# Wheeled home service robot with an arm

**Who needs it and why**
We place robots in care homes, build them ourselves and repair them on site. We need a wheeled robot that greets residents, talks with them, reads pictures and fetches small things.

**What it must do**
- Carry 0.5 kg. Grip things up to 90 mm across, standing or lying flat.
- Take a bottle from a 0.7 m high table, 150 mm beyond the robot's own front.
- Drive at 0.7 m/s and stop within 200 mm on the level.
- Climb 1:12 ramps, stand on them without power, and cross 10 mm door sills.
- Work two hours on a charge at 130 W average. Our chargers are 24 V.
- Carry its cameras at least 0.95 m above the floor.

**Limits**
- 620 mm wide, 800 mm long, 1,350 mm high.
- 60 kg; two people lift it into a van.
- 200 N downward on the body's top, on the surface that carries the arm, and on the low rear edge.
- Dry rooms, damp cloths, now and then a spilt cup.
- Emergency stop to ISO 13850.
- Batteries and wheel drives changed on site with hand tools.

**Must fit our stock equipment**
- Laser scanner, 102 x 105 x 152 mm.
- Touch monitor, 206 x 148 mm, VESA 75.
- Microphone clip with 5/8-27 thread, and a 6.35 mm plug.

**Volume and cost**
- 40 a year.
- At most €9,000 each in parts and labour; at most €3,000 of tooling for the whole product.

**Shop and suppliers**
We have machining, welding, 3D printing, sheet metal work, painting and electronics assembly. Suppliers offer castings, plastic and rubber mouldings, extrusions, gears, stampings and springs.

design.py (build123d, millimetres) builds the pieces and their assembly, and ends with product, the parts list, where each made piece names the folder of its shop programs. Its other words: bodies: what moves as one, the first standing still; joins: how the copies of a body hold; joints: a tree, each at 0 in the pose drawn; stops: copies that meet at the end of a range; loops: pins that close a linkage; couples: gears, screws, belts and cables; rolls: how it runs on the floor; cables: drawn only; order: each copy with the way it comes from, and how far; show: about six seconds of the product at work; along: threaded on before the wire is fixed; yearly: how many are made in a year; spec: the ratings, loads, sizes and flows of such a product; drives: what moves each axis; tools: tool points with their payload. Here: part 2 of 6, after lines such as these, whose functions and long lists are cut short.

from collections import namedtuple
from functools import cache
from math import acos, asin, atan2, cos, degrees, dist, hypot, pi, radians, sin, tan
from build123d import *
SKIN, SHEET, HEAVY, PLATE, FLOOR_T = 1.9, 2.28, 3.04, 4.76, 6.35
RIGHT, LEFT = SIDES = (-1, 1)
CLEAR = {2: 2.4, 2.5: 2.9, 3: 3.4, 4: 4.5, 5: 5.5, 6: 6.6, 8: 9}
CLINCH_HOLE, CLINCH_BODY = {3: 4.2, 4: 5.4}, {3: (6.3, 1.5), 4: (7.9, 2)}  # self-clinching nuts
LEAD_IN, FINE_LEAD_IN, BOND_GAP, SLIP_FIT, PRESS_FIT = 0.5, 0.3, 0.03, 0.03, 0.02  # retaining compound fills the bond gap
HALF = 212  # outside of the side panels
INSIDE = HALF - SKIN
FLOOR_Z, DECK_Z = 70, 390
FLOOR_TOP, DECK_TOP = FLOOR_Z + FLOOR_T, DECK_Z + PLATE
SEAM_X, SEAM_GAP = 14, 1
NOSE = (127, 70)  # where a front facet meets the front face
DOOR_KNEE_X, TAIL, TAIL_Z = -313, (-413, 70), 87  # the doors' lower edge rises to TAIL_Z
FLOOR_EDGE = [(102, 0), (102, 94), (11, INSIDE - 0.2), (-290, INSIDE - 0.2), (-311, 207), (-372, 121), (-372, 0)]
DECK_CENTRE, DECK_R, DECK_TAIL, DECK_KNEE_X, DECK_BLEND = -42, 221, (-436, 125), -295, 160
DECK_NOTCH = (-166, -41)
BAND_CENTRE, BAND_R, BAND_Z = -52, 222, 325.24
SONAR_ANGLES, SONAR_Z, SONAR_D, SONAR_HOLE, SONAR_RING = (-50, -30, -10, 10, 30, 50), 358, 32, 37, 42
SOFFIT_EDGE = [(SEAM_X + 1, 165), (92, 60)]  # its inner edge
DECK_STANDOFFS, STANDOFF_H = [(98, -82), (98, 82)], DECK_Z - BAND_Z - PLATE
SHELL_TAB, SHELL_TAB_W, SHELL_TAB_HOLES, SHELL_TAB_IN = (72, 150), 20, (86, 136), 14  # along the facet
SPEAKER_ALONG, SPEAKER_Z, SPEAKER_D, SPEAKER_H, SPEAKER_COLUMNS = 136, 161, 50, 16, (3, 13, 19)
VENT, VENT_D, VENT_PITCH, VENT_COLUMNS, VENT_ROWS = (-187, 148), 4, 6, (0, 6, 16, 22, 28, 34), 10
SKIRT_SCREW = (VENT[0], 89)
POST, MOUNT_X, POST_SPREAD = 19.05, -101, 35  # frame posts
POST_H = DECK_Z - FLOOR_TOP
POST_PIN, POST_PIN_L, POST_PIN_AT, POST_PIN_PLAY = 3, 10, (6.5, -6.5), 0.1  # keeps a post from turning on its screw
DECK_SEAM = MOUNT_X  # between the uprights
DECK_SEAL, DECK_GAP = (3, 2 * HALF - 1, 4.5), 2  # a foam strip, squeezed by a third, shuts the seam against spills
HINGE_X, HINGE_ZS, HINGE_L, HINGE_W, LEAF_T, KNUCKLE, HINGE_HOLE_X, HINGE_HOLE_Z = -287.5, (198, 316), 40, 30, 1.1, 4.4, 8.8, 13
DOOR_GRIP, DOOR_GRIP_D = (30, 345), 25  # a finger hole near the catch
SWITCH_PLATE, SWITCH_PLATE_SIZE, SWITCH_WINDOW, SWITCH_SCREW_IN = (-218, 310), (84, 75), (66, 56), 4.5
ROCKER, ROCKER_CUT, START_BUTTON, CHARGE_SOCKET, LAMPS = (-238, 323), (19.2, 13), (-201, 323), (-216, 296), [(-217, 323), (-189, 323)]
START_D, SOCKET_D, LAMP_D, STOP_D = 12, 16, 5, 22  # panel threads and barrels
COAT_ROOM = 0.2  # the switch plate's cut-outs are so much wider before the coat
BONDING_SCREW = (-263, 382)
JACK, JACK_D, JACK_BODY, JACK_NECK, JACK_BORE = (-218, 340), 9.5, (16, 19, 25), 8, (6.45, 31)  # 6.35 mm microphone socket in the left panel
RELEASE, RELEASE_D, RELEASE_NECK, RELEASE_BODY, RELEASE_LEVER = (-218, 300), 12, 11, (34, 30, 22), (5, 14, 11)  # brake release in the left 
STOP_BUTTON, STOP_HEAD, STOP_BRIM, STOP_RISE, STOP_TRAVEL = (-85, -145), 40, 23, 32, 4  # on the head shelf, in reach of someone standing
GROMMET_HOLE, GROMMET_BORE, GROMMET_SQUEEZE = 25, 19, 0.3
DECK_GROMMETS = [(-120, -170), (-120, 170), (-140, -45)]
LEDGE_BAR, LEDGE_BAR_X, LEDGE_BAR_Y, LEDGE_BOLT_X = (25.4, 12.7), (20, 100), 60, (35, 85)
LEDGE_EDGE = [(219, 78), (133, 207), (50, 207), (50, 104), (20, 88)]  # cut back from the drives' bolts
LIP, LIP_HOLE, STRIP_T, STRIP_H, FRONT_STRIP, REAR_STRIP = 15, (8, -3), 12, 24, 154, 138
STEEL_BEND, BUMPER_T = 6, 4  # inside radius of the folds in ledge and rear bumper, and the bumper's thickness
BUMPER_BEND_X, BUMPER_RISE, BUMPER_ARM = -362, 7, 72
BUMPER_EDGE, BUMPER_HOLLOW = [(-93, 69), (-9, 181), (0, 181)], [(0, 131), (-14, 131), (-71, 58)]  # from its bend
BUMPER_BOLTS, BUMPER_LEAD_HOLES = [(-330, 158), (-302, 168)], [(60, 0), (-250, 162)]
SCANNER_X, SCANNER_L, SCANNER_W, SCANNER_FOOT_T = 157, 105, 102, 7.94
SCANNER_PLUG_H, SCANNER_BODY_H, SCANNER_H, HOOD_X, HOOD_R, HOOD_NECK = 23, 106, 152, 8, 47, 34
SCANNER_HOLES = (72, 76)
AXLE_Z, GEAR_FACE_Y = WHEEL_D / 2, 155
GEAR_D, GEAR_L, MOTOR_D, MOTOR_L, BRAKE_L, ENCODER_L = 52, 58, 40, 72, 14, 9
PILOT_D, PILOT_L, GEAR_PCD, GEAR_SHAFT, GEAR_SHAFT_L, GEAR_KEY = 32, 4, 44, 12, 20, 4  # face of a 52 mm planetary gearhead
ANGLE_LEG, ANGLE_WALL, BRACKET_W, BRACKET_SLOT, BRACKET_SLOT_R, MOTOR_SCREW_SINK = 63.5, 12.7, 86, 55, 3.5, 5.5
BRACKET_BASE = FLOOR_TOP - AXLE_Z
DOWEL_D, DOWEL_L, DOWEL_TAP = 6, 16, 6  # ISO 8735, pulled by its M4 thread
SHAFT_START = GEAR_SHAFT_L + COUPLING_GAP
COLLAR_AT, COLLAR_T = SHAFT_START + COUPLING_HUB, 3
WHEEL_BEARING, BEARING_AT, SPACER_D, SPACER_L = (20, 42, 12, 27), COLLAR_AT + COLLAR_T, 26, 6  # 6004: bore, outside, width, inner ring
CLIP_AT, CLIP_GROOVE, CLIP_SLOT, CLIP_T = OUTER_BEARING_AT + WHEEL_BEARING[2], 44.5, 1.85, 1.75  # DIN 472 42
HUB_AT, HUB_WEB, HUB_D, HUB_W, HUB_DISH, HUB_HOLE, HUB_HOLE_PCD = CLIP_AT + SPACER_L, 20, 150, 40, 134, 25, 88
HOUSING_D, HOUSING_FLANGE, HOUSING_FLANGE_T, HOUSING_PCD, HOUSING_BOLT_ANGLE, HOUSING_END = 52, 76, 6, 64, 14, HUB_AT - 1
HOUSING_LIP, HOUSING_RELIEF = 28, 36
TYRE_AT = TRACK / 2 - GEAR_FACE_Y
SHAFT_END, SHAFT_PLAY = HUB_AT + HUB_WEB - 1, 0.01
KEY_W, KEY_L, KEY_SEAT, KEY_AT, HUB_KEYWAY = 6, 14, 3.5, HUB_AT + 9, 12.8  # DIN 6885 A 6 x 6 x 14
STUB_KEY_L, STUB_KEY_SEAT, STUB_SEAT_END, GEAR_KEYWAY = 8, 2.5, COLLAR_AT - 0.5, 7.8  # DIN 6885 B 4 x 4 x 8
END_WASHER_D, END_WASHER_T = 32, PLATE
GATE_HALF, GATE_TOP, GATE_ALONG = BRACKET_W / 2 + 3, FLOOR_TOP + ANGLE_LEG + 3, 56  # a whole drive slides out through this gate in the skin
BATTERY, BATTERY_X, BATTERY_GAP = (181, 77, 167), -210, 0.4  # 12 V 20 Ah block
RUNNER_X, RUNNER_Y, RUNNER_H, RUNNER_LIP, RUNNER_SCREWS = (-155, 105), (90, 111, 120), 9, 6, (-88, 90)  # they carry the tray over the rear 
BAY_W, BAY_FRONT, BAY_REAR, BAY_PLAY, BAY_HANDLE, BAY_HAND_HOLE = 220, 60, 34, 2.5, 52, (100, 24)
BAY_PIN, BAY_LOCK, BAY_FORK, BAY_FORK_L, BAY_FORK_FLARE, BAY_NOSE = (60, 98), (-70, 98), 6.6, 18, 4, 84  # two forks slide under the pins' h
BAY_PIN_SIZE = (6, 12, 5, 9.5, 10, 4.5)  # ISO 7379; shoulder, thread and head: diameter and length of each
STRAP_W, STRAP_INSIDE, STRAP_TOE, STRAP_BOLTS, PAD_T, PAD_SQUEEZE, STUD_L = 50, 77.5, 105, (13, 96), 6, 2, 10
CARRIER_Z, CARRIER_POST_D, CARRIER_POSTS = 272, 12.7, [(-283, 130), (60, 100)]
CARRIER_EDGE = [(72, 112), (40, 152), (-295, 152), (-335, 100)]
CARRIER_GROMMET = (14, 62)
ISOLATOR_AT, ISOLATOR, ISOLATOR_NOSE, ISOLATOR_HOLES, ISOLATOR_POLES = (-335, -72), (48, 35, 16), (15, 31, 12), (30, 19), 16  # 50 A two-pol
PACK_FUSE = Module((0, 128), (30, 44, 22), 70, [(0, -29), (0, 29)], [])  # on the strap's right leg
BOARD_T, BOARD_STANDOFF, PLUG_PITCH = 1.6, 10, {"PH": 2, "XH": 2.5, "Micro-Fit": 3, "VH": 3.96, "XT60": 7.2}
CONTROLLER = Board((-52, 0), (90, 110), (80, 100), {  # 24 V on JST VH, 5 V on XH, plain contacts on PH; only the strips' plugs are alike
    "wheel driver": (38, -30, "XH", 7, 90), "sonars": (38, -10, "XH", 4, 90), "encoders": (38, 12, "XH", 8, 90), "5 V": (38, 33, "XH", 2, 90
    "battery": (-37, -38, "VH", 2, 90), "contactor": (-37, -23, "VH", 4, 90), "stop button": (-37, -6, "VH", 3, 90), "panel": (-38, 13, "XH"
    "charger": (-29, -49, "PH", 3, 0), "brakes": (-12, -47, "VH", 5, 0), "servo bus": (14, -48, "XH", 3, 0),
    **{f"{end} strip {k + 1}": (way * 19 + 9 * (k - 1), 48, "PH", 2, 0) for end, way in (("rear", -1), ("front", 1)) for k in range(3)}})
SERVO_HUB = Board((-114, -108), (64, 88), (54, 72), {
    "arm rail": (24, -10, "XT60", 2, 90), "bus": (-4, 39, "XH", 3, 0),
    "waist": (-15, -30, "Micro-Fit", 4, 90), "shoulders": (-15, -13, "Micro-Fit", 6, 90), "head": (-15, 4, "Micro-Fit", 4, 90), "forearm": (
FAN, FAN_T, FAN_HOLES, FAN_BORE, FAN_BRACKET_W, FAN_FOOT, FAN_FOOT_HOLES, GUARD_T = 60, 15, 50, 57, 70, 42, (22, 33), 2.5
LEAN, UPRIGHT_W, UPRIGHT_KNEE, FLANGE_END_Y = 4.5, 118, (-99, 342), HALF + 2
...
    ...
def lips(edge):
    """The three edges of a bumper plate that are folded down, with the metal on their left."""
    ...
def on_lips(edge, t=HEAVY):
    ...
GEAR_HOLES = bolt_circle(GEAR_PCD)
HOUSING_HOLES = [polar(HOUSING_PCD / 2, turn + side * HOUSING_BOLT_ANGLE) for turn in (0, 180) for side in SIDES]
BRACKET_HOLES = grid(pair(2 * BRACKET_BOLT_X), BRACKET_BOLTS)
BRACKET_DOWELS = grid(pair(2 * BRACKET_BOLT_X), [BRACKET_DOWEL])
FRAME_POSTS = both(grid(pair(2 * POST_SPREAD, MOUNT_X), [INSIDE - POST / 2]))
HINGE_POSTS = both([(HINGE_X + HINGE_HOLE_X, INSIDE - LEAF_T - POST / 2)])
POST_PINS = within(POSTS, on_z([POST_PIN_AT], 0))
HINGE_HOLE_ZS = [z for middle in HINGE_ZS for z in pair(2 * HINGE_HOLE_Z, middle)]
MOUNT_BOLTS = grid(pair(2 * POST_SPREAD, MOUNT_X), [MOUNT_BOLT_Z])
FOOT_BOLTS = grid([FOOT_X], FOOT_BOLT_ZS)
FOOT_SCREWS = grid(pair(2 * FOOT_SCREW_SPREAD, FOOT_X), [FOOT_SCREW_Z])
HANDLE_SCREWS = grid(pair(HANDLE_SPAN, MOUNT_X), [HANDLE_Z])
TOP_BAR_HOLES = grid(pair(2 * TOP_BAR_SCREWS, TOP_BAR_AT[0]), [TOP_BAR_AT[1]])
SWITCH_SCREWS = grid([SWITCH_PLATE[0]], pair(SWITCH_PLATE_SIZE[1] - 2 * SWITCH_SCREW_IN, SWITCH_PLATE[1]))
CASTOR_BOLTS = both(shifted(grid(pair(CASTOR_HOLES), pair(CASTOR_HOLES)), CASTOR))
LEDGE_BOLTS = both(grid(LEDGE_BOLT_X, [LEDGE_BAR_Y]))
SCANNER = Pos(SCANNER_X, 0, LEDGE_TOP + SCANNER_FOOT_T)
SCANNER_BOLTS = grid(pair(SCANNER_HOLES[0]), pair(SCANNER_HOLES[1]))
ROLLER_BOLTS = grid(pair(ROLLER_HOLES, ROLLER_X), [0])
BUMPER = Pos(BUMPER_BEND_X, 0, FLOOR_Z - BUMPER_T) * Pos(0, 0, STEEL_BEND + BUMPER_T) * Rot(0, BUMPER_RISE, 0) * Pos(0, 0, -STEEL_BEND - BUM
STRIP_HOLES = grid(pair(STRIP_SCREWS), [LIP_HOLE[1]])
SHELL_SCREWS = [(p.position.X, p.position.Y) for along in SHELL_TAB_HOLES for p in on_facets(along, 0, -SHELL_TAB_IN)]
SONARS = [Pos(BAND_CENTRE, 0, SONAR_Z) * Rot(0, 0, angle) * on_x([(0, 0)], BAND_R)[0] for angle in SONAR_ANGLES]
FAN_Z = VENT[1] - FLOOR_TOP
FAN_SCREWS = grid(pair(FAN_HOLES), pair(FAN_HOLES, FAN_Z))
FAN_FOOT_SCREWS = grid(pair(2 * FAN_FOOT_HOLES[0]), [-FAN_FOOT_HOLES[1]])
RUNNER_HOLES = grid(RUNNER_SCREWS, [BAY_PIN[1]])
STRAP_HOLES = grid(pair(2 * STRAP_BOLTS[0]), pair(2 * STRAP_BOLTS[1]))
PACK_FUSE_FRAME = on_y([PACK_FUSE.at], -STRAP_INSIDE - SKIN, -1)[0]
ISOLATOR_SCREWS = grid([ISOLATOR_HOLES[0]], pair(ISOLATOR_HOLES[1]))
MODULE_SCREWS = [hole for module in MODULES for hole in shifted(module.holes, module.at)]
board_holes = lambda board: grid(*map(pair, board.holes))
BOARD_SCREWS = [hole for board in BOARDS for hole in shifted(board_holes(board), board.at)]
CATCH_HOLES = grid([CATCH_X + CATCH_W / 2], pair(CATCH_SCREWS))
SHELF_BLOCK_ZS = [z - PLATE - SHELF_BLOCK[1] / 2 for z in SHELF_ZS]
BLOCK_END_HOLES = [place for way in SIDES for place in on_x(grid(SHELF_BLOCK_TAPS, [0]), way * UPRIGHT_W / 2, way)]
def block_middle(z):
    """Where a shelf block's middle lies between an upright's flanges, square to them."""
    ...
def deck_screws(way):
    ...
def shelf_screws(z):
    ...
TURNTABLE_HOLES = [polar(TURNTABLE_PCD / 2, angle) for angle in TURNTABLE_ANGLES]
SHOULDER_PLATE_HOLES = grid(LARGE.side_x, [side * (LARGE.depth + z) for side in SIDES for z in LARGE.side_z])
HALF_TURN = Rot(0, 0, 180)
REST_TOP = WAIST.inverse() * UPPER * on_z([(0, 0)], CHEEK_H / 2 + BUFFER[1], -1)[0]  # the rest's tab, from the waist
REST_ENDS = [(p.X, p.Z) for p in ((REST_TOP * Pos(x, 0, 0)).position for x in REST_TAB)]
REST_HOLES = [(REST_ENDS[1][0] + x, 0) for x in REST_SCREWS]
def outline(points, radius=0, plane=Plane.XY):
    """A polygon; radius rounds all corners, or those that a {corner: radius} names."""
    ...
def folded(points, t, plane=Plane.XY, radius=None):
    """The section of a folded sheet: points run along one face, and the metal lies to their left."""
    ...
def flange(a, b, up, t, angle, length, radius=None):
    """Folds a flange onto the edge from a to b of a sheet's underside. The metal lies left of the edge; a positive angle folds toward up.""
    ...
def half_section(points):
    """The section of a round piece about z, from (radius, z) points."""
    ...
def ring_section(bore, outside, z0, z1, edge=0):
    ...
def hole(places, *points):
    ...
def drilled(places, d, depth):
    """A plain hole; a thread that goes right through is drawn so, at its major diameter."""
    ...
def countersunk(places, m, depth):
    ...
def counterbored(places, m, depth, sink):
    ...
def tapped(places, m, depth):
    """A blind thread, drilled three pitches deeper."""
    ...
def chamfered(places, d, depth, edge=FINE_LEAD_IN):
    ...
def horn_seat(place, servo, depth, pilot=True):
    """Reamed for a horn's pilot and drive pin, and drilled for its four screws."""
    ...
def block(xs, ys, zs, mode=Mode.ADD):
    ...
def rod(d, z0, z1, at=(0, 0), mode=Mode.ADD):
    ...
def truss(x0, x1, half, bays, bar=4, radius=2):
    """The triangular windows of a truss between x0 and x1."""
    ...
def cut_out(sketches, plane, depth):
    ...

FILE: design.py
# ================================================================== base frame and skins
def make_floor_plate():
    to_floor = lambda points: [(x, side * (GEAR_FACE_Y + z)) for side in SIDES for x, z in points]
    with BuildPart() as plate:
        with BuildSketch():
            add(outline(mirrored(FLOOR_EDGE), 3))
            with Locations(*to_floor([(0, 0)])):  # the gearheads slide along these slots
                RectangleRounded(30, 2 * GEAR_L + 4, 4, mode=Mode.SUBTRACT)
            with Locations(*to_floor([(0, ANGLE_WALL + 30)])):  # room for the bearing housings
                RectangleRounded(HOUSING_FLANGE - 4, 61, 3, mode=Mode.SUBTRACT)
        extrude(amount=FLOOR_T)
        countersunk(on_z(FRAME_POSTS + HINGE_POSTS, 0, -1), 6, FLOOR_T)
        countersunk(on_z(both(CARRIER_POSTS), 0, -1), 4, FLOOR_T)
        drilled(within(Pos(0, 0, -FLOOR_Z), POST_PINS), POST_PIN - PRESS_FIT, FLOOR_T)
        drilled(on_z(CASTOR_BOLTS + LEDGE_BOLTS + both(BUMPER_BOLTS), FLOOR_T), 6, FLOOR_T)
        drilled(on_z(to_floor(BRACKET_HOLES), FLOOR_T), CLEAR[6], FLOOR_T)
        drilled(on_z(to_floor(BRACKET_DOWELS), FLOOR_T), DOWEL_D - PRESS_FIT, FLOOR_T)
        drilled(on_z(SHELL_SCREWS + shifted(both([BAY_LOCK, *RUNNER_HOLES]), (BATTERY_X, 0)) + both(shifted(FAN_FOOT_SCREWS, (VENT[0], INSIDE))), FLOOR_T), 4, FLOOR_T)
        drilled(on_z(shifted(both([BAY_PIN]), (BATTERY_X, 0)), FLOOR_T), BAY_PIN_SIZE[2], FLOOR_T)
        drilled(on_z(BUMPER_LEAD_HOLES, FLOOR_T), GROMMET_HOLE, FLOOR_T)
    return plate.part


def post_ends():
    block(pair(POST), pair(POST), (0, POST_H))
    tapped(on_z([(0, 0)], 0, -1), 6, 16)
    tapped(on_z([(0, 0)], POST_H), 5, 14)
    r, depth = (POST_PIN + POST_PIN_PLAY) / 2, POST_PIN_L / 2
    hole(on_z([POST_PIN_AT], 0, -1), (r, 0), (r, -depth), (0, -depth - r * tan(radians(31))))


@cache
def make_frame_post():
    with BuildPart() as post:
        post_ends()
        drilled(on_y([(0, z - FLOOR_TOP) for z in FOOT_BOLT_ZS], POST / 2), 6, POST)
        drilled(on_y([(0, MOUNT_BOLT_Z - FLOOR_TOP)], POST / 2), CLEAR[6], POST)
    return post.part


@cache
def make_hinge_post():
    with BuildPart() as post:
        post_ends()
        tapped(on_y([(0, z - FLOOR_TOP) for z in HINGE_HOLE_ZS], POST / 2), 3, 9)
    return post.part


def side_panel():
    """The sketch that both side panels share, seen from the right."""
    rows = [(k - (VENT_ROWS - 1) / 2) * VENT_PITCH for k in range(VENT_ROWS)]
    columns = sorted({side * x for side in SIDES for x in VENT_COLUMNS})
    vents = [(x, z) for x, z in grid(columns, rows) if abs(x) < max(columns) or abs(z) < max(rows)]
    with BuildSketch() as sketch:
        add(outline([(HINGE_X + SEAM_GAP, FLOOR_Z), (SEAM_X - SKIN, FLOOR_Z), (SEAM_X - SKIN, DECK_Z - 0.3), (HINGE_X + SEAM_GAP, DECK_Z - 0.3)]))
        with Locations((0, FLOOR_Z)):
            RectangleRounded(2 * GATE_HALF, 2 * (GATE_TOP - FLOOR_Z), 5, mode=Mode.SUBTRACT)
        with Locations(*grid([HINGE_X], HINGE_ZS)):
            Rectangle(KNUCKLE + 0.8, HINGE_L + 1, mode=Mode.SUBTRACT)
        for points, d in ((shifted(vents, VENT), VENT_D), (grid([HINGE_X + HINGE_HOLE_X], HINGE_HOLE_ZS), CLEAR[3]), (MOUNT_BOLTS + FOOT_BOLTS, CLEAR[6]), ([SKIRT_SCREW], CLEAR[4])):
            with Locations(*points):
                Circle(d / 2, mode=Mode.SUBTRACT)
    return sketch.sketch


def make_left_panel():
    with BuildPart() as panel:
        extrude(side_panel(), amount=SKIN, dir=(0, 0, 1))
        drilled(on_z([JACK], SKIN), JACK_D + 0.2, SKIN)
        drilled(on_z([RELEASE], SKIN), RELEASE_D + 0.2, SKIN)
    return panel.part


def make_right_panel():
    with BuildPart() as panel:
        extrude(side_panel(), amount=SKIN, dir=(0, 0, 1))
        with BuildSketch():
            with Locations(SWITCH_PLATE):
                RectangleRounded(*SWITCH_WINDOW, 6)
        extrude(amount=SKIN, mode=Mode.SUBTRACT)
        drilled(on_z(SWITCH_SCREWS, SKIN), CLINCH_HOLE[3], SKIN)
        drilled(on_z([BONDING_SCREW], SKIN), CLEAR[3], SKIN)
    return panel.part


def make_switch_plate():
    local = lambda points: on_z(shifted(points, [-v for v in SWITCH_PLATE]), SKIN)
    with BuildPart() as plate:
        with BuildSketch():
            RectangleRounded(*SWITCH_PLATE_SIZE, 3)
            with Locations(*shifted([ROCKER], [-v for v in SWITCH_PLATE])):
                Rectangle(*[side + COAT_ROOM for side in ROCKER_CUT], mode=Mode.SUBTRACT)
        extrude(amount=SKIN)
        drilled(local(SWITCH_SCREWS), CLEAR[3], SKIN)
        drilled(local([START_BUTTON]), START_D + COAT_ROOM, SKIN)
        drilled(local([CHARGE_SOCKET]), SOCKET_D + COAT_ROOM, SKIN)
        drilled(local(LAMPS), LAMP_D + COAT_ROOM, SKIN)
    return plate.part


def make_left_door():
    """Built about its hinge line."""
    knee, tail, top = DOOR_KNEE_X - HINGE_X, TAIL[0] - HINGE_X, DECK_Z - 1.5
    with BuildPart() as door:
        extrude(folded([(-SEAM_GAP, 0), (knee, 0), (tail, TAIL[1] - HALF), (tail, SEAM_GAP - HALF)], SKIN), amount=top, dir=(0, 0, 1))
        with BuildSketch(Plane.XZ):  # the lower edge rises over the rear bumper
            Polygon((5, 0), (5, FLOOR_Z + 1), (knee - 2, FLOOR_Z + 1), (tail + 5, TAIL_Z), (tail - 5, TAIL_Z), (tail - 5, 0), align=None)
            with Locations(*grid([0], HINGE_ZS)):
                Rectangle(KNUCKLE + 0.8, HINGE_L + 1)
        extrude(amount=HALF, both=True, mode=Mode.SUBTRACT)
        drilled(on_y(grid([-HINGE_HOLE_X], HINGE_HOLE_ZS), 0), CLEAR[3], SKIN)
        drilled(on_x(shifted([DOOR_GRIP], (-HALF, 0)), tail, -1), DOOR_GRIP_D, SKIN)
    return door.part


def make_right_door():
    with BuildPart() as door:
        add(mirror(make_left_door(), about=Plane.XZ, mode=Mode.PRIVATE))
    return door.part


def make_front_shell():
    """Shell, soffit and sonar band are welded in one jig, which locates them."""
    foot = FLOOR_Z + SKIN
    columns, rows = [side * u for side in SIDES for u in SPEAKER_COLUMNS], [k * VENT_PITCH for k in range(-4, 5)]
    vents = [(u, v) for u, v in grid(columns, rows) if hypot(u, v) < SPEAKER_D / 2]
    with BuildPart() as shell:
        extrude(folded(mirrored([(SEAM_X, HALF), NOSE])[::-1], SKIN, Plane.XY.offset(foot)), amount=BAND_Z - foot, dir=(0, 0, 1))
        for side in SIDES:  # tabs that reach under the floor plate
            ends = [on_facets(along, foot)[side > 0].position for along in SHELL_TAB[::side]]
            flange(*ends, -Plane(facet(side)).z_dir, SKIN, 90, SHELL_TAB_W)
            with BuildSketch(Plane(facet(side))):
                with Locations((0, -side * foot)):
                    RectangleRounded(2 * GATE_ALONG, 2 * (GATE_TOP - foot), 5)
                with Locations(*shifted(vents, (SPEAKER_ALONG, -side * SPEAKER_Z))):
                    Circle(VENT_D / 2)
            extrude(amount=-SKIN, mode=Mode.SUBTRACT)
        with BuildSketch(Plane.YZ.offset(NOSE[0])):  # the scanner stands in this gate
            with Locations((0, SCANNER.position.Z)):
                RectangleRounded(SCANNER_W + 6, 2 * SCANNER_H + 12, 6)
        extrude(amount=-SKIN, mode=Mode.SUBTRACT)
        drilled(on_z(SHELL_SCREWS, FLOOR_Z), CLEAR[4], SKIN)
    return shell.part


def make_soffit():
    """Closes the overhang under the sonar band"""
    with BuildPart() as soffit:
        with BuildSketch():
            with Locations((BAND_CENTRE, 0)):
                Circle(BAND_R - SKIN - 0.1)
            add(outline(mirrored([(-300, 300), (SOFFIT_EDGE[0][0], 300), *SOFFIT_EDGE])), mode=Mode.SUBTRACT)
        extrude(amount=PLATE)
        drilled(on_z(DECK_STANDOFFS, PLATE), 5, PLATE)
    return soffit.part


BAND_ANGLE = degrees(acos((SEAM_X + 0.5 - BAND_CENTRE) / BAND_R))


def make_sonar_band():
    with BuildPart() as band:
        revolve(Rot(0, 0, -BAND_ANGLE) * ring_section(2 * (BAND_R - SKIN), 2 * BAND_R, 0, DECK_Z - BAND_Z), Axis.Z, 2 * BAND_ANGLE)
        drilled(within(Pos(-BAND_CENTRE, 0, -BAND_Z), SONARS), SONAR_HOLE, 3 * SKIN)
    return band.part


def deck_plate(way):
    """The deck behind (-1) or ahead of (1) its seam."""
    knees = both([(DECK_KNEE_X, DECK_R)])
    with BuildSketch() as sketch:
        add(outline(mirrored([(DECK_CENTRE, DECK_R), (DECK_KNEE_X, DECK_R), DECK_TAIL]), {**dict.fromkeys(knees, DECK_BLEND), **dict.fromkeys(both([DECK_TAIL]), 6)}))
        with Locations((DECK_CENTRE, 0)):
            Circle(DECK_R)
        with Locations(*both([(sum(DECK_NOTCH) / 2, HALF + 19.5)])):  # the uprights pass here
            RectangleRounded(DECK_NOTCH[1] - DECK_NOTCH[0], 40, 2, mode=Mode.SUBTRACT)
        with Locations((DECK_SEAM + way * (DECK_GAP / 2 + DECK_R), 0)):
            Rectangle(2 * DECK_R, 3 * DECK_R, mode=Mode.INTERSECT)
    extrude(sketch.sketch, amount=PLATE)
    countersunk(on_z(deck_screws(way), PLATE), 5, PLATE)


def make_deck():
    with BuildPart() as deck:
        deck_plate(-1)
        drilled(on_z(DECK_GROMMETS, PLATE), GROMMET_HOLE, PLATE)
        drilled(on_z([SHELF_POST], PLATE), CLEAR[5], PLATE)
        drilled(on_z(CATCH_HOLES, PLATE), 3, PLATE)
    return deck.part


def make_front_deck():
    """Carries nothing and passes no lead: four screws free it, and it slides off forward over the boards, the converters and the wheel driver."""
    with BuildPart() as deck:
        deck_plate(1)
    return deck.part


def fold_lips(edge, t=HEAVY):
    for a, b in lips(edge):
        run = (Vector(b) - Vector(a)).normalized()
        flange(Vector(a) + run * 2, Vector(b) - run * 2, (0, 0, 1), t, -90, LIP, STEEL_BEND)
    drilled(within(on_lips(edge, t), [Pos(0, LIP_HOLE[1], 0)]), LIP_HOLE[0], t)  # a strip's plug passes
    drilled(within(on_lips(edge, t), on_z(STRIP_HOLES, 0)), 3, t)


def make_front_ledge():
    with BuildPart() as ledge:
        extrude(outline(mirrored(LEDGE_EDGE), dict.fromkeys(both(LEDGE_EDGE[2:]), 10)), amount=HEAVY, dir=(0, 0, 1))
        fold_lips(LEDGE_EDGE)
        drilled(on_z(LEDGE_BOLTS, HEAVY), CLEAR[6], HEAVY)
        drilled(on_z(shifted(SCANNER_BOLTS, (SCANNER_X, 0)), HEAVY), CLEAR[5], HEAVY)
        drilled(on_z(ROLLER_BOLTS, HEAVY), CLINCH_HOLE[4], HEAVY)
        drilled(on_z(BUMPER_LEAD_HOLES[:1], HEAVY), GROMMET_HOLE, HEAVY)
    return ledge.part


@cache
def make_ledge_bar():
    with BuildPart() as bar:
        block(pair(LEDGE_BAR_X[1] - LEDGE_BAR_X[0]), pair(LEDGE_BAR[0]), (0, LEDGE_BAR[1]))
        drilled(on_z(grid(pair(LEDGE_BOLT_X[1] - LEDGE_BOLT_X[0]), [0]), LEDGE_BAR[1]), CLEAR[6], LEDGE_BAR[1])
    return bar.part


def make_scanner_foot():
    with BuildPart() as foot:
        with BuildSketch():
            RectangleRounded(SCANNER_L, SCANNER_W, 8)
            RectangleRounded(SCANNER_L - 12, SCANNER_HOLES[1] - 24, 8, mode=Mode.SUBTRACT)
        extrude(amount=SCANNER_FOOT_T)
        drilled(on_z(SCANNER_BOLTS, SCANNER_FOOT_T), CLEAR[5], SCANNER_FOOT_T)
    return foot.part


def make_rear_bumper():
    outer, inner = BUMPER_EDGE[-1][1], BUMPER_HOLLOW[0][1]
    half = BUMPER_EDGE + BUMPER_HOLLOW
    with BuildPart() as bumper:
        extrude(outline(mirrored(half), dict.fromkeys(both(BUMPER_HOLLOW[2:]), 20)), amount=BUMPER_T, dir=(0, 0, 1))
        fold_lips(BUMPER_EDGE, BUMPER_T)
        for y0, y1 in ((inner, outer), (-outer, -inner)):  # arms under the floor plate
            flange((0, y0, 0), (0, y1, 0), (0, 0, 1), BUMPER_T, BUMPER_RISE, BUMPER_ARM, STEEL_BEND)
        drilled(within(BUMPER.inverse(), on_z(both(BUMPER_BOLTS), FLOOR_Z + 1)), CLEAR[6], BUMPER_T + 2)
    return bumper.part


# ================================================================== wheel drive, about the axle: z outward, y up
@cache
def make_drive_bracket():
    top, toe, foot = BRACKET_BASE + ANGLE_LEG, ANGLE_WALL - ANGLE_LEG, BRACKET_BASE + ANGLE_WALL
    with BuildPart() as bracket:
        with BuildSketch(Plane.YZ):
            Polygon((BRACKET_BASE, toe), (foot, toe), (foot, 0), (top, 0), (top, ANGLE_WALL), (BRACKET_BASE, ANGLE_WALL), align=None)
        extrude(amount=BRACKET_W / 2, both=True)
        with BuildSketch(Plane.XZ):  # the gearhead lies between two feet
            with Locations((0, toe)):
                RectangleRounded(BRACKET_SLOT, -2 * toe, BRACKET_SLOT_R)
        extrude(amount=-BRACKET_BASE, mode=Mode.SUBTRACT)
        r = PILOT_D / 2
        hole(on_z([(0, 0)], ANGLE_WALL), (r + LEAD_IN, 0), (r, -LEAD_IN), (r, -ANGLE_WALL), (0, -ANGLE_WALL))  # 32 H7 centres gearhead and housing
        counterbored(on_z(GEAR_HOLES, ANGLE_WALL), 5, ANGLE_WALL, MOTOR_SCREW_SINK)
        drilled(on_z(HOUSING_HOLES, ANGLE_WALL), 5, ANGLE_WALL)
        drilled(on_y(BRACKET_HOLES, foot), 6, ANGLE_WALL)
        drilled(on_y(BRACKET_DOWELS, foot), DOWEL_D + SLIP_FIT, ANGLE_WALL)
    return bracket.part


@cache
def make_bearing_housing():
    start, back, seat, c = ANGLE_WALL - PILOT_L, ANGLE_WALL + HOUSING_FLANGE_T, WHEEL_BEARING[1] / 2, LEAD_IN
    pilot, rim, body = PILOT_D / 2 - 0.015, HOUSING_FLANGE / 2, HOUSING_D / 2
    with BuildPart() as housing:
        revolve(half_section([
            (HOUSING_LIP / 2, start), (pilot - c, start), (pilot, start + c), (pilot, ANGLE_WALL), (rim - c, ANGLE_WALL), (rim, ANGLE_WALL + c), (rim, back - c), (rim - c, back),
            (body, back), (body, HOUSING_END - c), (body - c, HOUSING_END), (seat + c, HOUSING_END), (seat, HOUSING_END - c),
            (seat, BEARING_AT), (HOUSING_RELIEF / 2, BEARING_AT), (HOUSING_RELIEF / 2, back), (HOUSING_LIP / 2, back)]), Axis.Z)  # 42 H7
        revolve(ring_section(WHEEL_BEARING[1] - 1, CLIP_GROOVE, CLIP_AT, CLIP_AT + CLIP_SLOT), Axis.Z, mode=Mode.SUBTRACT)
        drilled(on_z(HOUSING_HOLES, back), CLEAR[5], HOUSING_FLANGE_T)
    return housing.part


@cache
def make_wheel_shaft():
    collar, journal, stub, c = SPACER_D / 2, WHEEL_BEARING[0] / 2, GEAR_SHAFT / 2, LEAD_IN
    with BuildPart() as shaft:
        revolve(half_section([(0, SHAFT_START), (stub - c, SHAFT_START), (stub, SHAFT_START + c), (stub, COLLAR_AT), (collar - c, COLLAR_AT), (collar, COLLAR_AT + c), (collar, BEARING_AT),
                              (journal, BEARING_AT), (journal, SHAFT_END - c), (journal - c, SHAFT_END), (0, SHAFT_END)]), Axis.Z)  # 20 j6; the wheel screw clamps rings, spacers and hub
        with BuildSketch(Plane.YZ.offset(stub - STUB_KEY_SEAT)):
            with Locations((0, SHAFT_START)):
                SlotOverall(2 * (STUB_SEAT_END - SHAFT_START), GEAR_KEY, rotation=90)
        extrude(amount=GEAR_KEY, mode=Mode.SUBTRACT)
        with BuildSketch(Plane.YZ.offset(journal - KEY_SEAT)):
            with Locations((0, KEY_AT)):
                SlotOverall(KEY_L, KEY_W, rotation=90)
        extrude(amount=KEY_W, mode=Mode.SUBTRACT)
        tapped(on_z([(0, 0)], SHAFT_END), 8, 18)
    return shaft.part


@cache
def make_bearing_spacer():
    with BuildPart() as spacer:
        revolve(ring_section(WHEEL_BEARING[0] + 0.1, SPACER_D, 0, SPACER_L, 0.3), Axis.Z)
    return spacer.part


@cache
def make_wheel_hub():
    (z0, z1), bore, dish, rim, c = pair(HUB_W, TYRE_AT), WHEEL_BEARING[0] / 2 + SHAFT_PLAY, HUB_DISH / 2, HUB_D / 2, LEAD_IN
    front = HUB_AT + HUB_WEB
    with BuildPart() as hub:
        revolve(half_section([(bore, HUB_AT + c), (bore + c, HUB_AT), (dish, HUB_AT), (dish, z0), (rim - 1, z0), (rim, z0 + 1), (rim, z1 - 1), (rim - 1, z1),
                              (dish, z1), (dish, front), (bore + c, front), (bore, front - c)]), Axis.Z)
        block((0, HUB_KEYWAY), pair(KEY_W), (HUB_AT, front), Mode.SUBTRACT)
        drilled(on_z(bolt_circle(HUB_HOLE_PCD, 6, 30), front), HUB_HOLE, HUB_WEB)
    return hub.part


@cache
def make_end_washer():
    with BuildPart() as washer:
        revolve(ring_section(CLEAR[8], END_WASHER_D, 0, END_WASHER_T), Axis.Z)
    return washer.part


# ================================================================== inside the base
def make_battery_bay():
    """A tray that slides straight out through the doors with both blocks, their strap and their fuse."""
    half, tip, flare, side = BATTERY[0] / 2 + BAY_PLAY + SKIN, BAY_PIN[0] + BAY_FORK_L, BAY_FORK_FLARE, BAY_W / 2
    inner, outer = pair(BAY_FORK, BAY_PIN[1])
    with BuildPart() as bay:
        extrude(folded([(-half - BAY_HANDLE, BAY_REAR), (-half, BAY_REAR), (-half, 0), (half, 0), (half, BAY_FRONT)], SKIN, Plane.XZ), amount=BAY_W / 2, both=True)
        with BuildSketch(Plane.XY.offset(BAY_REAR)):
            with Locations((-half - BAY_HANDLE / 2, 0)):
                SlotOverall(*BAY_HAND_HOLE, rotation=90)
        extrude(amount=SKIN, mode=Mode.SUBTRACT)
        with BuildSketch():  # each front corner is a fork, flared for its pin and bevelled for the runner's lip
            Polygon((half, BAY_NOSE), (half, side), (tip - 2 * flare, side), (tip, side - flare / 2), (tip, outer + flare), (tip - 2 * flare, outer), (BAY_PIN[0], outer),
                    (BAY_PIN[0], inner), (tip - 2 * flare, inner), (tip, inner - flare), (tip, BAY_NOSE), align=None)
            with Locations(BAY_PIN):
                Circle(BAY_FORK / 2)
            mirror(about=Plane.XZ)
        extrude(amount=BAY_FRONT, mode=Mode.SUBTRACT)
        drilled(on_z(STRAP_HOLES, SKIN), 4, SKIN)  # for clinch studs
        drilled(on_z(both([BAY_LOCK]), SKIN), CLEAR[4], SKIN)
    return bay.part


def make_left_runner():
    inner, guide, outer = RUNNER_Y
    with BuildPart() as runner:
        with BuildSketch(Plane.YZ.offset(RUNNER_X[0])):
            Polygon((inner, 0), (outer, 0), (outer, RUNNER_H + RUNNER_LIP), (guide + RUNNER_LIP / 2, RUNNER_H + RUNNER_LIP), (guide, RUNNER_H), (inner, RUNNER_H), align=None)
        extrude(amount=RUNNER_X[1] - RUNNER_X[0])
        countersunk(on_z(RUNNER_HOLES, RUNNER_H), 4, RUNNER_H)
        drilled(on_z([BAY_PIN], RUNNER_H), CLEAR[6], RUNNER_H)
        drilled(on_z([BAY_LOCK], RUNNER_H), CLEAR[4], RUNNER_H)
    return runner.part


def make_right_runner():
    with BuildPart() as runner:
        add(mirror(make_left_runner(), about=Plane.XZ, mode=Mode.PRIVATE))
    return runner.part


def make_battery_strap():
    top, toe = BATTERY[2] + PAD_T - PAD_SQUEEZE, STRAP_TOE
    with BuildPart() as strap:
        extrude(folded([(-toe, 0), (-STRAP_INSIDE, 0), (-STRAP_INSIDE, top), (STRAP_INSIDE, top), (STRAP_INSIDE, 0), (toe, 0)], SKIN, Plane.YZ), amount=STRAP_W / 2, both=True)
        drilled(on_z(STRAP_HOLES, SKIN), CLEAR[4], SKIN)
        drilled(within(PACK_FUSE_FRAME, on_z(PACK_FUSE.holes, 0)), 4, SKIN)  # for clinch studs
    return strap.part


def make_battery_pad():
    with BuildPart() as pad:
        with BuildSketch():
            RectangleRounded(STRAP_W - 4, 2 * BATTERY[1] - 8, 3)
        extrude(amount=PAD_T)
    return pad.part


@cache
def make_carrier_post():
    with BuildPart() as post:
        rod(CARRIER_POST_D, 0, CARRIER_Z - FLOOR_TOP)
        tapped(on_z([(0, 0)], 0, -1) + on_z([(0, 0)], CARRIER_Z - FLOOR_TOP), 4, 13)
    return post.part


def make_carrier():
    with BuildPart() as carrier:
        extrude(outline(mirrored(CARRIER_EDGE), 6), amount=HEAVY, dir=(0, 0, 1))
        drilled(on_z(both(CARRIER_POSTS), HEAVY), CLEAR[4], HEAVY)
        drilled(on_z(MODULE_SCREWS, HEAVY), CLINCH_HOLE[4], HEAVY)
        drilled(on_z(BOARD_SCREWS + shifted(ISOLATOR_SCREWS, ISOLATOR_AT), HEAVY), 3, HEAVY)
        drilled(on_z([CARRIER_GROMMET], HEAVY), GROMMET_HOLE, HEAVY)
    return carrier.part


def bare_board(board):
    with BuildPart() as blank:
        block(*map(pair, board.size), (0, BOARD_T))
        drilled(on_z(board_holes(board), BOARD_T), 3.2, BOARD_T)
    return blank.part


def make_controller_board():
    return bare_board(CONTROLLER)


def make_servo_hub():
    return bare_board(SERVO_HUB)


@cache
def make_fan_bracket():
    with BuildPart() as bracket:
        extrude(folded([(-FAN_FOOT, 0), (0, 0), (0, FAN_Z + FAN_BRACKET_W / 2)], HEAVY, Plane.YZ), amount=FAN_BRACKET_W / 2, both=True)
        drilled(on_y([(0, FAN_Z)], 0), FAN_BORE, HEAVY)
        countersunk(on_y(FAN_SCREWS, 0), 4, HEAVY)
        drilled(on_y([(0, SKIRT_SCREW[1] - FLOOR_TOP)], 0), CLINCH_HOLE[4], HEAVY)
        drilled(on_z(FAN_FOOT_SCREWS, HEAVY), CLEAR[4], HEAVY)
    return bracket.part


# ================================================================== uprights and shelves
FOOT_KNEES = [(x, FOOT_KNEE_Z) for x in FOOT_KNEE_X]
FOOT_TANGENTS = [tangent(knee, FOOT_CENTRE, FOOT_R, way) for knee, way in zip(FOOT_KNEES, (1, -1))]


@cache
def make_wheel_cover():
    with BuildPart() as cover:
        with BuildSketch():
            with BuildLine():
                Polyline(FOOT_TANGENTS[0], *FOOT_KNEES, FOOT_TANGENTS[1])
                ThreePointArc(FOOT_TANGENTS[1], polar(FOOT_R, -60, FOOT_CENTRE), FOOT_TANGENTS[0])
            make_face()
        extrude(amount=COVER_T, dir=(0, 0, 1))
        drilled(on_z(FOOT_SCREWS, COVER_T), FOOT_SCREW_HOLE, COVER_T)
    return cover.part


def upright_outline():
    """The web and its tongue, seen from the side."""
    half, flat = UPRIGHT_W / 2, UPRIGHT_W / 2 - 2 * SHEET
    edge = lambda way: [(upright_x(UPRIGHT_KNEE[1]) + way * half / cos(radians(LEAN)), UPRIGHT_KNEE[1]), leaning(way * half, FLANGE_START - 3),
                        leaning(way * (flat - 1.5), FLANGE_START - 3), leaning(way * (flat - 1.5), FLANGE_START), leaning(way * flat, FLANGE_START)]
    tongue = [(x0 + (x1 - x0) * (TONGUE_Z - z0) / (z1 - z0), TONGUE_Z) for (x0, z0), (x1, z1) in zip(FOOT_KNEES, FOOT_TANGENTS)]
    top = [leaning(share * flat, along) for share, along in UPRIGHT_TOP]
    return outline([tongue[0], FOOT_KNEES[0], *edge(-1), *top, *edge(1)[::-1], FOOT_KNEES[1], tongue[1]], {top[1]: 20, **dict.fromkeys(tongue, 5)}, Plane.XZ)

def make_left_upright():
    """y = 0 is the outside of the web."""
    flat, out = UPRIGHT_W / 2 - 2 * SHEET, FOOT_Y - COVER_T - WEB_Y
    with BuildPart() as upright:
        extrude(folded([(out, 0), (out, FOOT_KNEE_Z), (0, UPRIGHT_KNEE[1]), (0, 1200)], SHEET, Plane.YZ), amount=300, both=True)
        extrude(upright_outline(), amount=2 * out, both=True, mode=Mode.INTERSECT)
        for way, top in (UPRIGHT_TOP[0], UPRIGHT_TOP[-1]):
            ends = [leaning(way * flat, along) for along in (FLANGE_START, top)[::way]]
            flange(*[(x, 0, z) for x, z in ends], (0, -1, 0), SHEET, 90, WEB_Y - FLANGE_END_Y - 2 * SHEET)
        drilled(on_y(shifted(WEB_SCREWS, (MOUNT_X, 0)), 0) + on_y(FOOT_SCREWS, out), CLEAR[5], SHEET)
        drilled(on_y(HANDLE_SCREWS + TOP_BAR_HOLES, 0), CLEAR[4], SHEET)
        drilled(within([Pos(0, -WEB_Y, 0) * block_middle(z) for z in SHELF_BLOCK_ZS], BLOCK_END_HOLES), CLEAR[4], SHEET)
    return upright.part


def make_right_upright():
    with BuildPart() as upright:
        add(mirror(make_left_upright(), about=Plane.XZ, mode=Mode.PRIVATE))
    return upright.part


@cache
def make_mount_block():
    """Carries an upright and its handle on the frame posts; y = 0 lies on the side panel"""
    wide, deep, high = MOUNT_BLOCK
    local = lambda points: shifted(points, (-MOUNT_X, -MOUNT_BLOCK_Z))
    with BuildPart() as mount:
        block(pair(wide), (0, deep), pair(high))
        tapped(on_y(local(MOUNT_BOLTS), 0, -1), 6, 17)
        counterbored(on_y(local(HANDLE_SCREWS), 0, -1), 4, deep, deep - HANDLE_GRIP)
        tapped(on_y(local(shifted(WEB_SCREWS, (MOUNT_X, 0))), deep), 5, 13)
    return mount.part


@cache
def make_foot_block():
    """Holds an upright's tongue and its wheel cover off the side panel"""
    wide, deep, high = FOOT_BLOCK
    local = lambda points: on_y(shifted(points, (-FOOT_X, -FOOT_BLOCK_Z)), deep)
    with BuildPart() as mount:
        block(pair(wide), (0, deep), pair(high))
        counterbored(local(FOOT_BOLTS), 6, deep, deep - FOOT_GRIP)
        tapped(local(FOOT_SCREWS), 5, 11)
    return mount.part


@cache
def make_handle():
    half = HANDLE_SPAN / 2
    with BuildPart() as handle:
        with BuildLine(Plane.XZ) as path:
            FilletPolyline((-half, 0), (-half, HANDLE_OUT), (half, HANDLE_OUT), (half, 0), radius=HANDLE_BEND)
        with BuildSketch():
            with Locations((-half, 0)):
                Circle(HANDLE_D / 2)
        sweep(path=path.line)
        tapped(on_z(grid(pair(HANDLE_SPAN), [0]), 0, -1), 4, HANDLE_TAP)
    return handle.part


def make_left_shelf_block():
    """Its ends lie between an upright's flanges, and the shelf rests on its top"""
    wide, high = SHELF_BLOCK
    half, slant = SHELF_BLOCK_L / 2 / cos(radians(LEAN)), high / 2 * tan(radians(LEAN))
    with BuildPart() as bearer:
        with BuildSketch(Plane.XZ):
            Polygon((slant - half, -high / 2), (slant + half, -high / 2), (half - slant, high / 2), (-half - slant, high / 2), align=None)
        extrude(amount=wide / 2, both=True)
        inward = Pos(0, 0, (SHELF_BLOCK_L - UPRIGHT_W) / 2)
        tapped([Pos(0, -SHELF_BLOCK_Y, 0) * Rot(0, -LEAN, 0) * place * inward for place in BLOCK_END_HOLES], 4, 11)
        drilled(on_z(grid(pair(2 * SHELF_SCREWS[0]), [SHELF_SCREWS[1] - SHELF_BLOCK_Y]), high / 2), 5, high)
        drilled(on_z([(0, SHELF_CABLE_WAY[1] - SHELF_BLOCK_Y)], high / 2), SHELF_CABLE_WAY[0], high)
    return bearer.part


def make_right_shelf_block():
    with BuildPart() as bearer:
        add(mirror(make_left_shelf_block(), about=Plane.XZ, mode=Mode.PRIVATE))
    return bearer.part


def shelf_plate(rear, front, rounds, z):
    corners = {**dict.fromkeys(both(rear[1:]), rounds[0]), **dict.fromkeys(both(front[1:]), rounds[1])}
    extrude(outline(mirrored(front[::-1] + rear), corners), amount=PLATE, dir=(0, 0, 1))
    countersunk(on_z(shelf_screws(z), PLATE), 5, PLATE)


def make_arm_shelf():
    with BuildPart() as shelf:
        shelf_plate(ARM_SHELF_REAR, ARM_SHELF_FRONT, ARM_SHELF_ROUND, ARM_SHELF_Z)
        with BuildSketch():  # the waist servo hangs through
            with Locations((WAIST_X + LARGE.nose - LARGE.length / 2, 0)):
                RectangleRounded(LARGE.length + 6, LARGE.width + 6, 4)
        extrude(amount=PLATE, mode=Mode.SUBTRACT)
        drilled(on_z(grid(pair(PEDESTAL_BOLTS, WAIST_X), pair(PEDESTAL_BOLTS)), PLATE), CLEAR[5], PLATE)
        drilled(on_z(shifted(STAND_HOLES, (STAND_X, 0)), PLATE), CLEAR[4], PLATE)
        drilled(on_z(shifted(REST_HOLES, (WAIST_X, 0)), PLATE), CLEAR[4], PLATE)
        countersunk(on_z([SHELF_POST], PLATE), 5, PLATE)
        drilled(on_z([ARM_GROMMET, MONITOR_GROMMET], PLATE), GROMMET_HOLE, PLATE)
    return shelf.part


def make_head_shelf():
    with BuildPart() as shelf:
        shelf_plate(HEAD_SHELF_REAR, HEAD_SHELF_FRONT, HEAD_SHELF_ROUND, HEAD_SHELF_Z)
        drilled(on_z(shifted(face_holes(SMALL), (PAN_X, 0)), PLATE), CLEAR[CASE_SCREW], PLATE)
        drilled(on_z(bolt_circle(DOME_PCD, 3, 0, (PAN_X, 0)), PLATE), DOME_SCREW_HOLE, PLATE)
        drilled(on_z(grid([RADIO_X], pair(RADIO_HOLES)), PLATE), CLEAR[4], PLATE)
        drilled(on_z([HEAD_GROMMET], PLATE), GROMMET_HOLE, PLATE)
        drilled(on_z([STOP_BUTTON], PLATE), STOP_D + 0.3, PLATE)  # IEC 60947-5-1, 22 mm
    return shelf.part


def skirt(edge, radius):
    """A strip that stands under a shelf's rear or front edge; a jig locates it for welding."""
    line = mirrored(edge) if edge[1][0] < edge[0][0] else mirrored(edge)[::-1]
    with BuildPart() as strip:
        extrude(folded(beside(line, SKIRT_IN), SKIN, radius=max(round(radius - SKIRT_IN - SKIN), SKIN)), amount=SKIRT_H, dir=(0, 0, -1))
    return strip.part


def make_arm_rear_skirt():
    return skirt(ARM_SHELF_REAR, ARM_SHELF_ROUND[0])


def make_arm_front_skirt():
    return skirt(ARM_SHELF_FRONT, ARM_SHELF_ROUND[1])


def make_head_rear_skirt():
    return skirt(HEAD_SHELF_REAR, HEAD_SHELF_ROUND[0])


def make_head_front_skirt():
    return skirt(HEAD_SHELF_FRONT, HEAD_SHELF_ROUND[1])


def make_shelf_post():
    high = ARM_SHELF_Z - PLATE - DECK_TOP
    with BuildPart() as post:
        rod(SHELF_POST_D, 0, high)
        tapped(on_z([(0, 0)], 0, -1) + on_z([(0, 0)], high), 5, 14)
    return post.part


def make_top_bar():
    half = WEB_Y - SHEET
    with BuildPart() as bar:
        block(pair(TOP_BAR[0]), pair(2 * half), pair(TOP_BAR[1]))
        tapped(on_sides(grid(pair(2 * TOP_BAR_SCREWS), [0]), half), 4, 11)
        drilled(on_z([(0, 0)], TOP_BAR[1] / 2), CLEAR[6], TOP_BAR[1])
    return bar.part


def make_microphone_stud():
    with BuildPart() as stud:
        rod(STUD_D, 0, STUD_H)
        chamfer(stud.edges().filter_by(GeomType.CIRCLE), 2 * LEAD_IN)
        tapped(on_z([(0, 0)], 0, -1), 6, 15)
    return stud.part


# ================================================================== arm
def make_pedestal():
    z0, z1, r, seat, c = PEDESTAL_WALL_Z[0], PEDESTAL_WALL_Z[1] - BEARING_NIP, PEDESTAL_D / 2, WAIST_BEARING[1] / 2, LEAD_IN
    with BuildPart() as pedestal:
        revolve(half_section([(PEDESTAL_HOLLOW / 2, 0), (r - c, 0), (r, c), (r, PEDESTAL_H - 1), (r - 1, PEDESTAL_H), (PEDESTAL_RIM / 2, PEDESTAL_H), (PEDESTAL_RIM / 2, z1),
                              (seat + c, z1), (seat, z1 - c), (seat, WAIST_BEARING_Z), (PEDESTAL_LIP / 2, WAIST_BEARING_Z), (PEDESTAL_LIP / 2, z0), (PEDESTAL_HOLLOW / 2, z0)]), Axis.Z)
        drilled(on_z(bolt_circle(CLAMP_PCD), z1), 3, z1 - z0)
        tapped(on_z(grid(pair(PEDESTAL_BOLTS), pair(PEDESTAL_BOLTS)), 0, -1), 5, 14)
    return pedestal.part


def make_waist_plate():
    with BuildPart() as plate:
        revolve(ring_section(LARGE.horn + 2, PEDESTAL_HOLLOW - 2, 0, HEAVY), Axis.Z)
        countersunk(on_z(face_holes(LARGE), HEAVY), CASE_SCREW, HEAVY)
        drilled(on_z(bolt_circle(CLAMP_PCD), HEAVY), CLEAR[3], HEAVY)
    return plate.part


def make_clamp_ring():
    with BuildPart() as ring:
        revolve(ring_section(*CLAMP_RING, 0, HEAVY), Axis.Z)
        countersunk(on_z(bolt_circle(CLAMP_PCD), HEAVY), 3, HEAVY)
    return ring.part


def make_clamp_disc():
    with BuildPart() as disc:
        rod(CLAMP_DISC, 0, HEAVY)
        horn_seat(Pos(0, 0, HEAVY), LARGE, HEAVY)
    return disc.part


def make_turntable():
    (z0, z1), (well, floor), spigot, r, c = TURNTABLE_Z, TURNTABLE_WELL, WAIST_BEARING[0] / 2, TURNTABLE_D / 2, LEAD_IN
    tip, shoulder = WAIST_BEARING_Z + BEARING_NIP, PEDESTAL_WALL_Z[1]
    with BuildPart() as table:
        revolve(half_section([(0, tip), (spigot - c, tip), (spigot, tip + c), (spigot, shoulder), (CLAMP_DISC / 2, shoulder), (CLAMP_DISC / 2, z0), (r - c, z0), (r, z0 + c),
                              (r, z1 - c), (r - c, z1), (well / 2, z1), (well / 2, floor), (0, floor)]), Axis.Z)
        horn_seat(Pos(0, 0, floor), LARGE, floor - tip, pilot=False)
        drilled(on_z(TURNTABLE_HOLES, z1), 3, z1 - z0)
    return table.part


def make_shoulder_plate():
    with BuildPart() as plate:
        rod(SHOULDER_PLATE_D, 0, HEAVY)
        countersunk(on_z(TURNTABLE_HOLES, HEAVY), 3, HEAVY)
        countersunk(on_z(SHOULDER_PLATE_HOLES, 0, -1), CASE_SCREW, HEAVY)
    return plate.part


@cache
def make_arm_cheek():
    """The left cheek of the upper arm; turned over, it is the right one."""
    with BuildPart() as cheek:
        extrude(folded([(-CHEEK_H, SHOULDER_Y), (CHEEK_JOGGLE[0], SHOULDER_Y), (CHEEK_JOGGLE[1], ELBOW_Y), (UPPER_ARM + CHEEK_H, ELBOW_Y)], HEAVY), amount=CHEEK_H, both=True)
        with BuildSketch(Plane.XZ):
            with Locations((UPPER_ARM / 2, 0)):
                SlotCenterToCenter(UPPER_ARM, CHEEK_H)
        extrude(amount=-2 * SHOULDER_Y, mode=Mode.INTERSECT)
        cut_out(truss(*CHEEK_WINDOW, CHEEK_H / 2 - 5, 1), Plane.XZ, 2 * SHOULDER_Y)
        shoulder, elbow = on_y([(0, 0)], SHOULDER_Y + HEAVY)[0], on_y([(UPPER_ARM, 0)], ELBOW_Y + HEAVY)[0] * HALF_TURN
        horn_seat(shoulder, LARGE, HEAVY)
        horn_seat(elbow, LARGE, HEAVY, pilot=False)
        chamfered([elbow], IDLER_SEAT, HEAVY)  # takes the horn's pilot on the left and the idler on the right
        drilled(on_y(grid(ARM_WEB_SCREWS, [0]), SHOULDER_Y + HEAVY), CLEAR[3], HEAVY)
    return cheek.part


def make_arm_web():
    top, y = CHEEK_H / 2, SHOULDER_Y
    with BuildPart() as web:
        extrude(folded([(y, ARM_WEB_LEG), (y, top), (-y, top), (-y, ARM_WEB_LEG)], SHEET, Plane.YZ.offset(ARM_WEB_X[0])), amount=ARM_WEB_X[1] - ARM_WEB_X[0], dir=(1, 0, 0))
        drilled(on_z(both([ARM_WEB_BUFFERS]), top), CLEAR[4], SHEET)
        drilled(on_sides(grid(ARM_WEB_SCREWS, [0]), y), CLEAR[3], SHEET)
        drilled(on_z([ARM_WEB_CLIP], top), CLINCH_HOLE[3], SHEET)
    return web.part


def make_arm_rest():
    toe, knee = REST_ENDS
    with BuildPart() as rest:
        extrude(folded([toe, knee, (knee[0], 0), (knee[0] + REST_FOOT, 0)], HEAVY, Plane.XZ), amount=REST_W / 2, both=True)
        drilled([REST_TOP * Pos(REST_X, 0, 0)], CLEAR[4], HEAVY)
        drilled(on_z(REST_HOLES, HEAVY), CLINCH_HOLE[4], HEAVY)
    return rest.part


def make_forearm():
    left, right, half, bend = FOREARM_Y + SHEET, -FOREARM_Y - SHIM_T - SHEET, FOREARM_H / 2, FOREARM_WEB_Z - 2 * SHEET
    elbow_holes, wrist_holes = [(-x, z) for x, z in face_holes(LARGE)], shifted(face_holes(SMALL), (FOREARM, 0))
    with BuildPart() as arm:
        extrude(folded([(left, -half), (left, FOREARM_WEB_Z), (right, FOREARM_WEB_Z), (right, -half)], SHEET, Plane.YZ.offset(FOREARM_START)), amount=FOREARM + half, dir=(1, 0, 0))
        with BuildSketch(Plane.XZ):  # the web stops short of the wrist, and the cheeks run on as a fork
            Polygon((0, -half), (FOREARM, -half), (FOREARM, half), (FOREARM_WEB_END + 3, half), (FOREARM_WEB_END + 3, bend - 1.5), (FOREARM_WEB_END, bend - 1.5),
                    (FOREARM_WEB_END, FOREARM_WEB_Z), (0, FOREARM_WEB_Z), align=None)
            with Locations((FOREARM, 0)):
                Circle(half)
        extrude(amount=right, both=True, mode=Mode.INTERSECT)
        block((FOREARM - SMALL.horn / 2 - 1, FOREARM + half), (0, left), pair(FOREARM_H), Mode.SUBTRACT)  # the wrist servo slides on with its cradle
        cut_out(truss(*FOREARM_TRUSS, half - 6, 2), Plane.XZ, -right)
        with BuildSketch(Plane.XY.offset(FOREARM_WEB_Z)):  # the elbow servo's lead passes here
            with Locations((sum(FOREARM_WINDOW) / 2, 0)):
                RectangleRounded(FOREARM_WINDOW[1] - FOREARM_WINDOW[0], FOREARM_WINDOW_W, 4)
        extrude(amount=-SHEET, mode=Mode.SUBTRACT)
        drilled(on_y(elbow_holes + wrist_holes, left) + on_y(elbow_holes, right, -1), CLEAR[CASE_SCREW], SHEET)
        drilled(on_z(FOREARM_CLIPS, FOREARM_WEB_Z), CLINCH_HOLE[3], SHEET)
        chamfered(on_y([(FOREARM, 0)], right, -1), IDLER_SEAT, SHEET)
        drilled(on_y(wrist_holes, right, -1), 5.5, SHEET)  # screws and driver pass
    return arm.part


def make_elbow_shim():
    with BuildPart() as shim:
        with BuildSketch():
            with Locations((sum(SHIM_X) / 2, 0)):
                RectangleRounded(SHIM_X[1] - SHIM_X[0], LARGE.width, 2)
        extrude(amount=SHIM_T)
        drilled(on_z([(-x, y) for x, y in face_holes(LARGE)], SHIM_T), CLEAR[CASE_SCREW], SHIM_T)
    return shim.part


def make_wrist_cradle():
    """Its cheeks rise to the roll servo's top screws, so that the pitch torque doesn't twist the front."""
    front, half, right = CRADLE_FRONT + SHEET, CRADLE_H / 2, -CRADLE_Y - SHIM_T
    corners = grid([front - CRADLE_RETURN], CRADLE_Z)
    low, high = (tangent(corner, (0, 0), half, way) for corner, way in zip(corners, SIDES))
    with BuildPart() as cradle:
        extrude(folded([(-half, right), (front, right), (front, CRADLE_Y), (-half, CRADLE_Y)], SHEET), amount=CRADLE_Z[1], both=True)
        with BuildSketch(Plane.XZ):
            with BuildLine():
                Polyline(low, corners[0], *grid([front], CRADLE_Z), corners[1], high)
                ThreePointArc(high, (-half, 0), low)
            make_face()
        extrude(amount=right, both=True, mode=Mode.INTERSECT)
        extrude(folded([(front, CRADLE_Z[1]), (front, CRADLE_TAB_Z), (CRADLE_TAB_X, CRADLE_TAB_Z)], SHEET, Plane.XZ), amount=CRADLE_TAB_W / 2, both=True)
        drilled(on_z([(CRADLE_CLIP_X, 0)], CRADLE_TAB_Z), CLINCH_HOLE[3], SHEET)
        drilled(on_x([(0, 0)], front), SMALL.horn + 1, SHEET)
        drilled(on_x([(y, -x) for x, y in face_holes(SMALL)], front), CLEAR[CASE_SCREW], SHEET)
        horn_seat(on_y([(0, 0)], CRADLE_Y)[0], SMALL, SHEET)
        drilled(on_y(bolt_circle(SMALL.pcd), right, -1), CRADLE_ACCESS, SHEET)  # the horn's screws pass on their driver
        drilled(on_y([(0, 0)], right, -1), CLINCH_HOLE[3], SHEET)
    return cradle.part
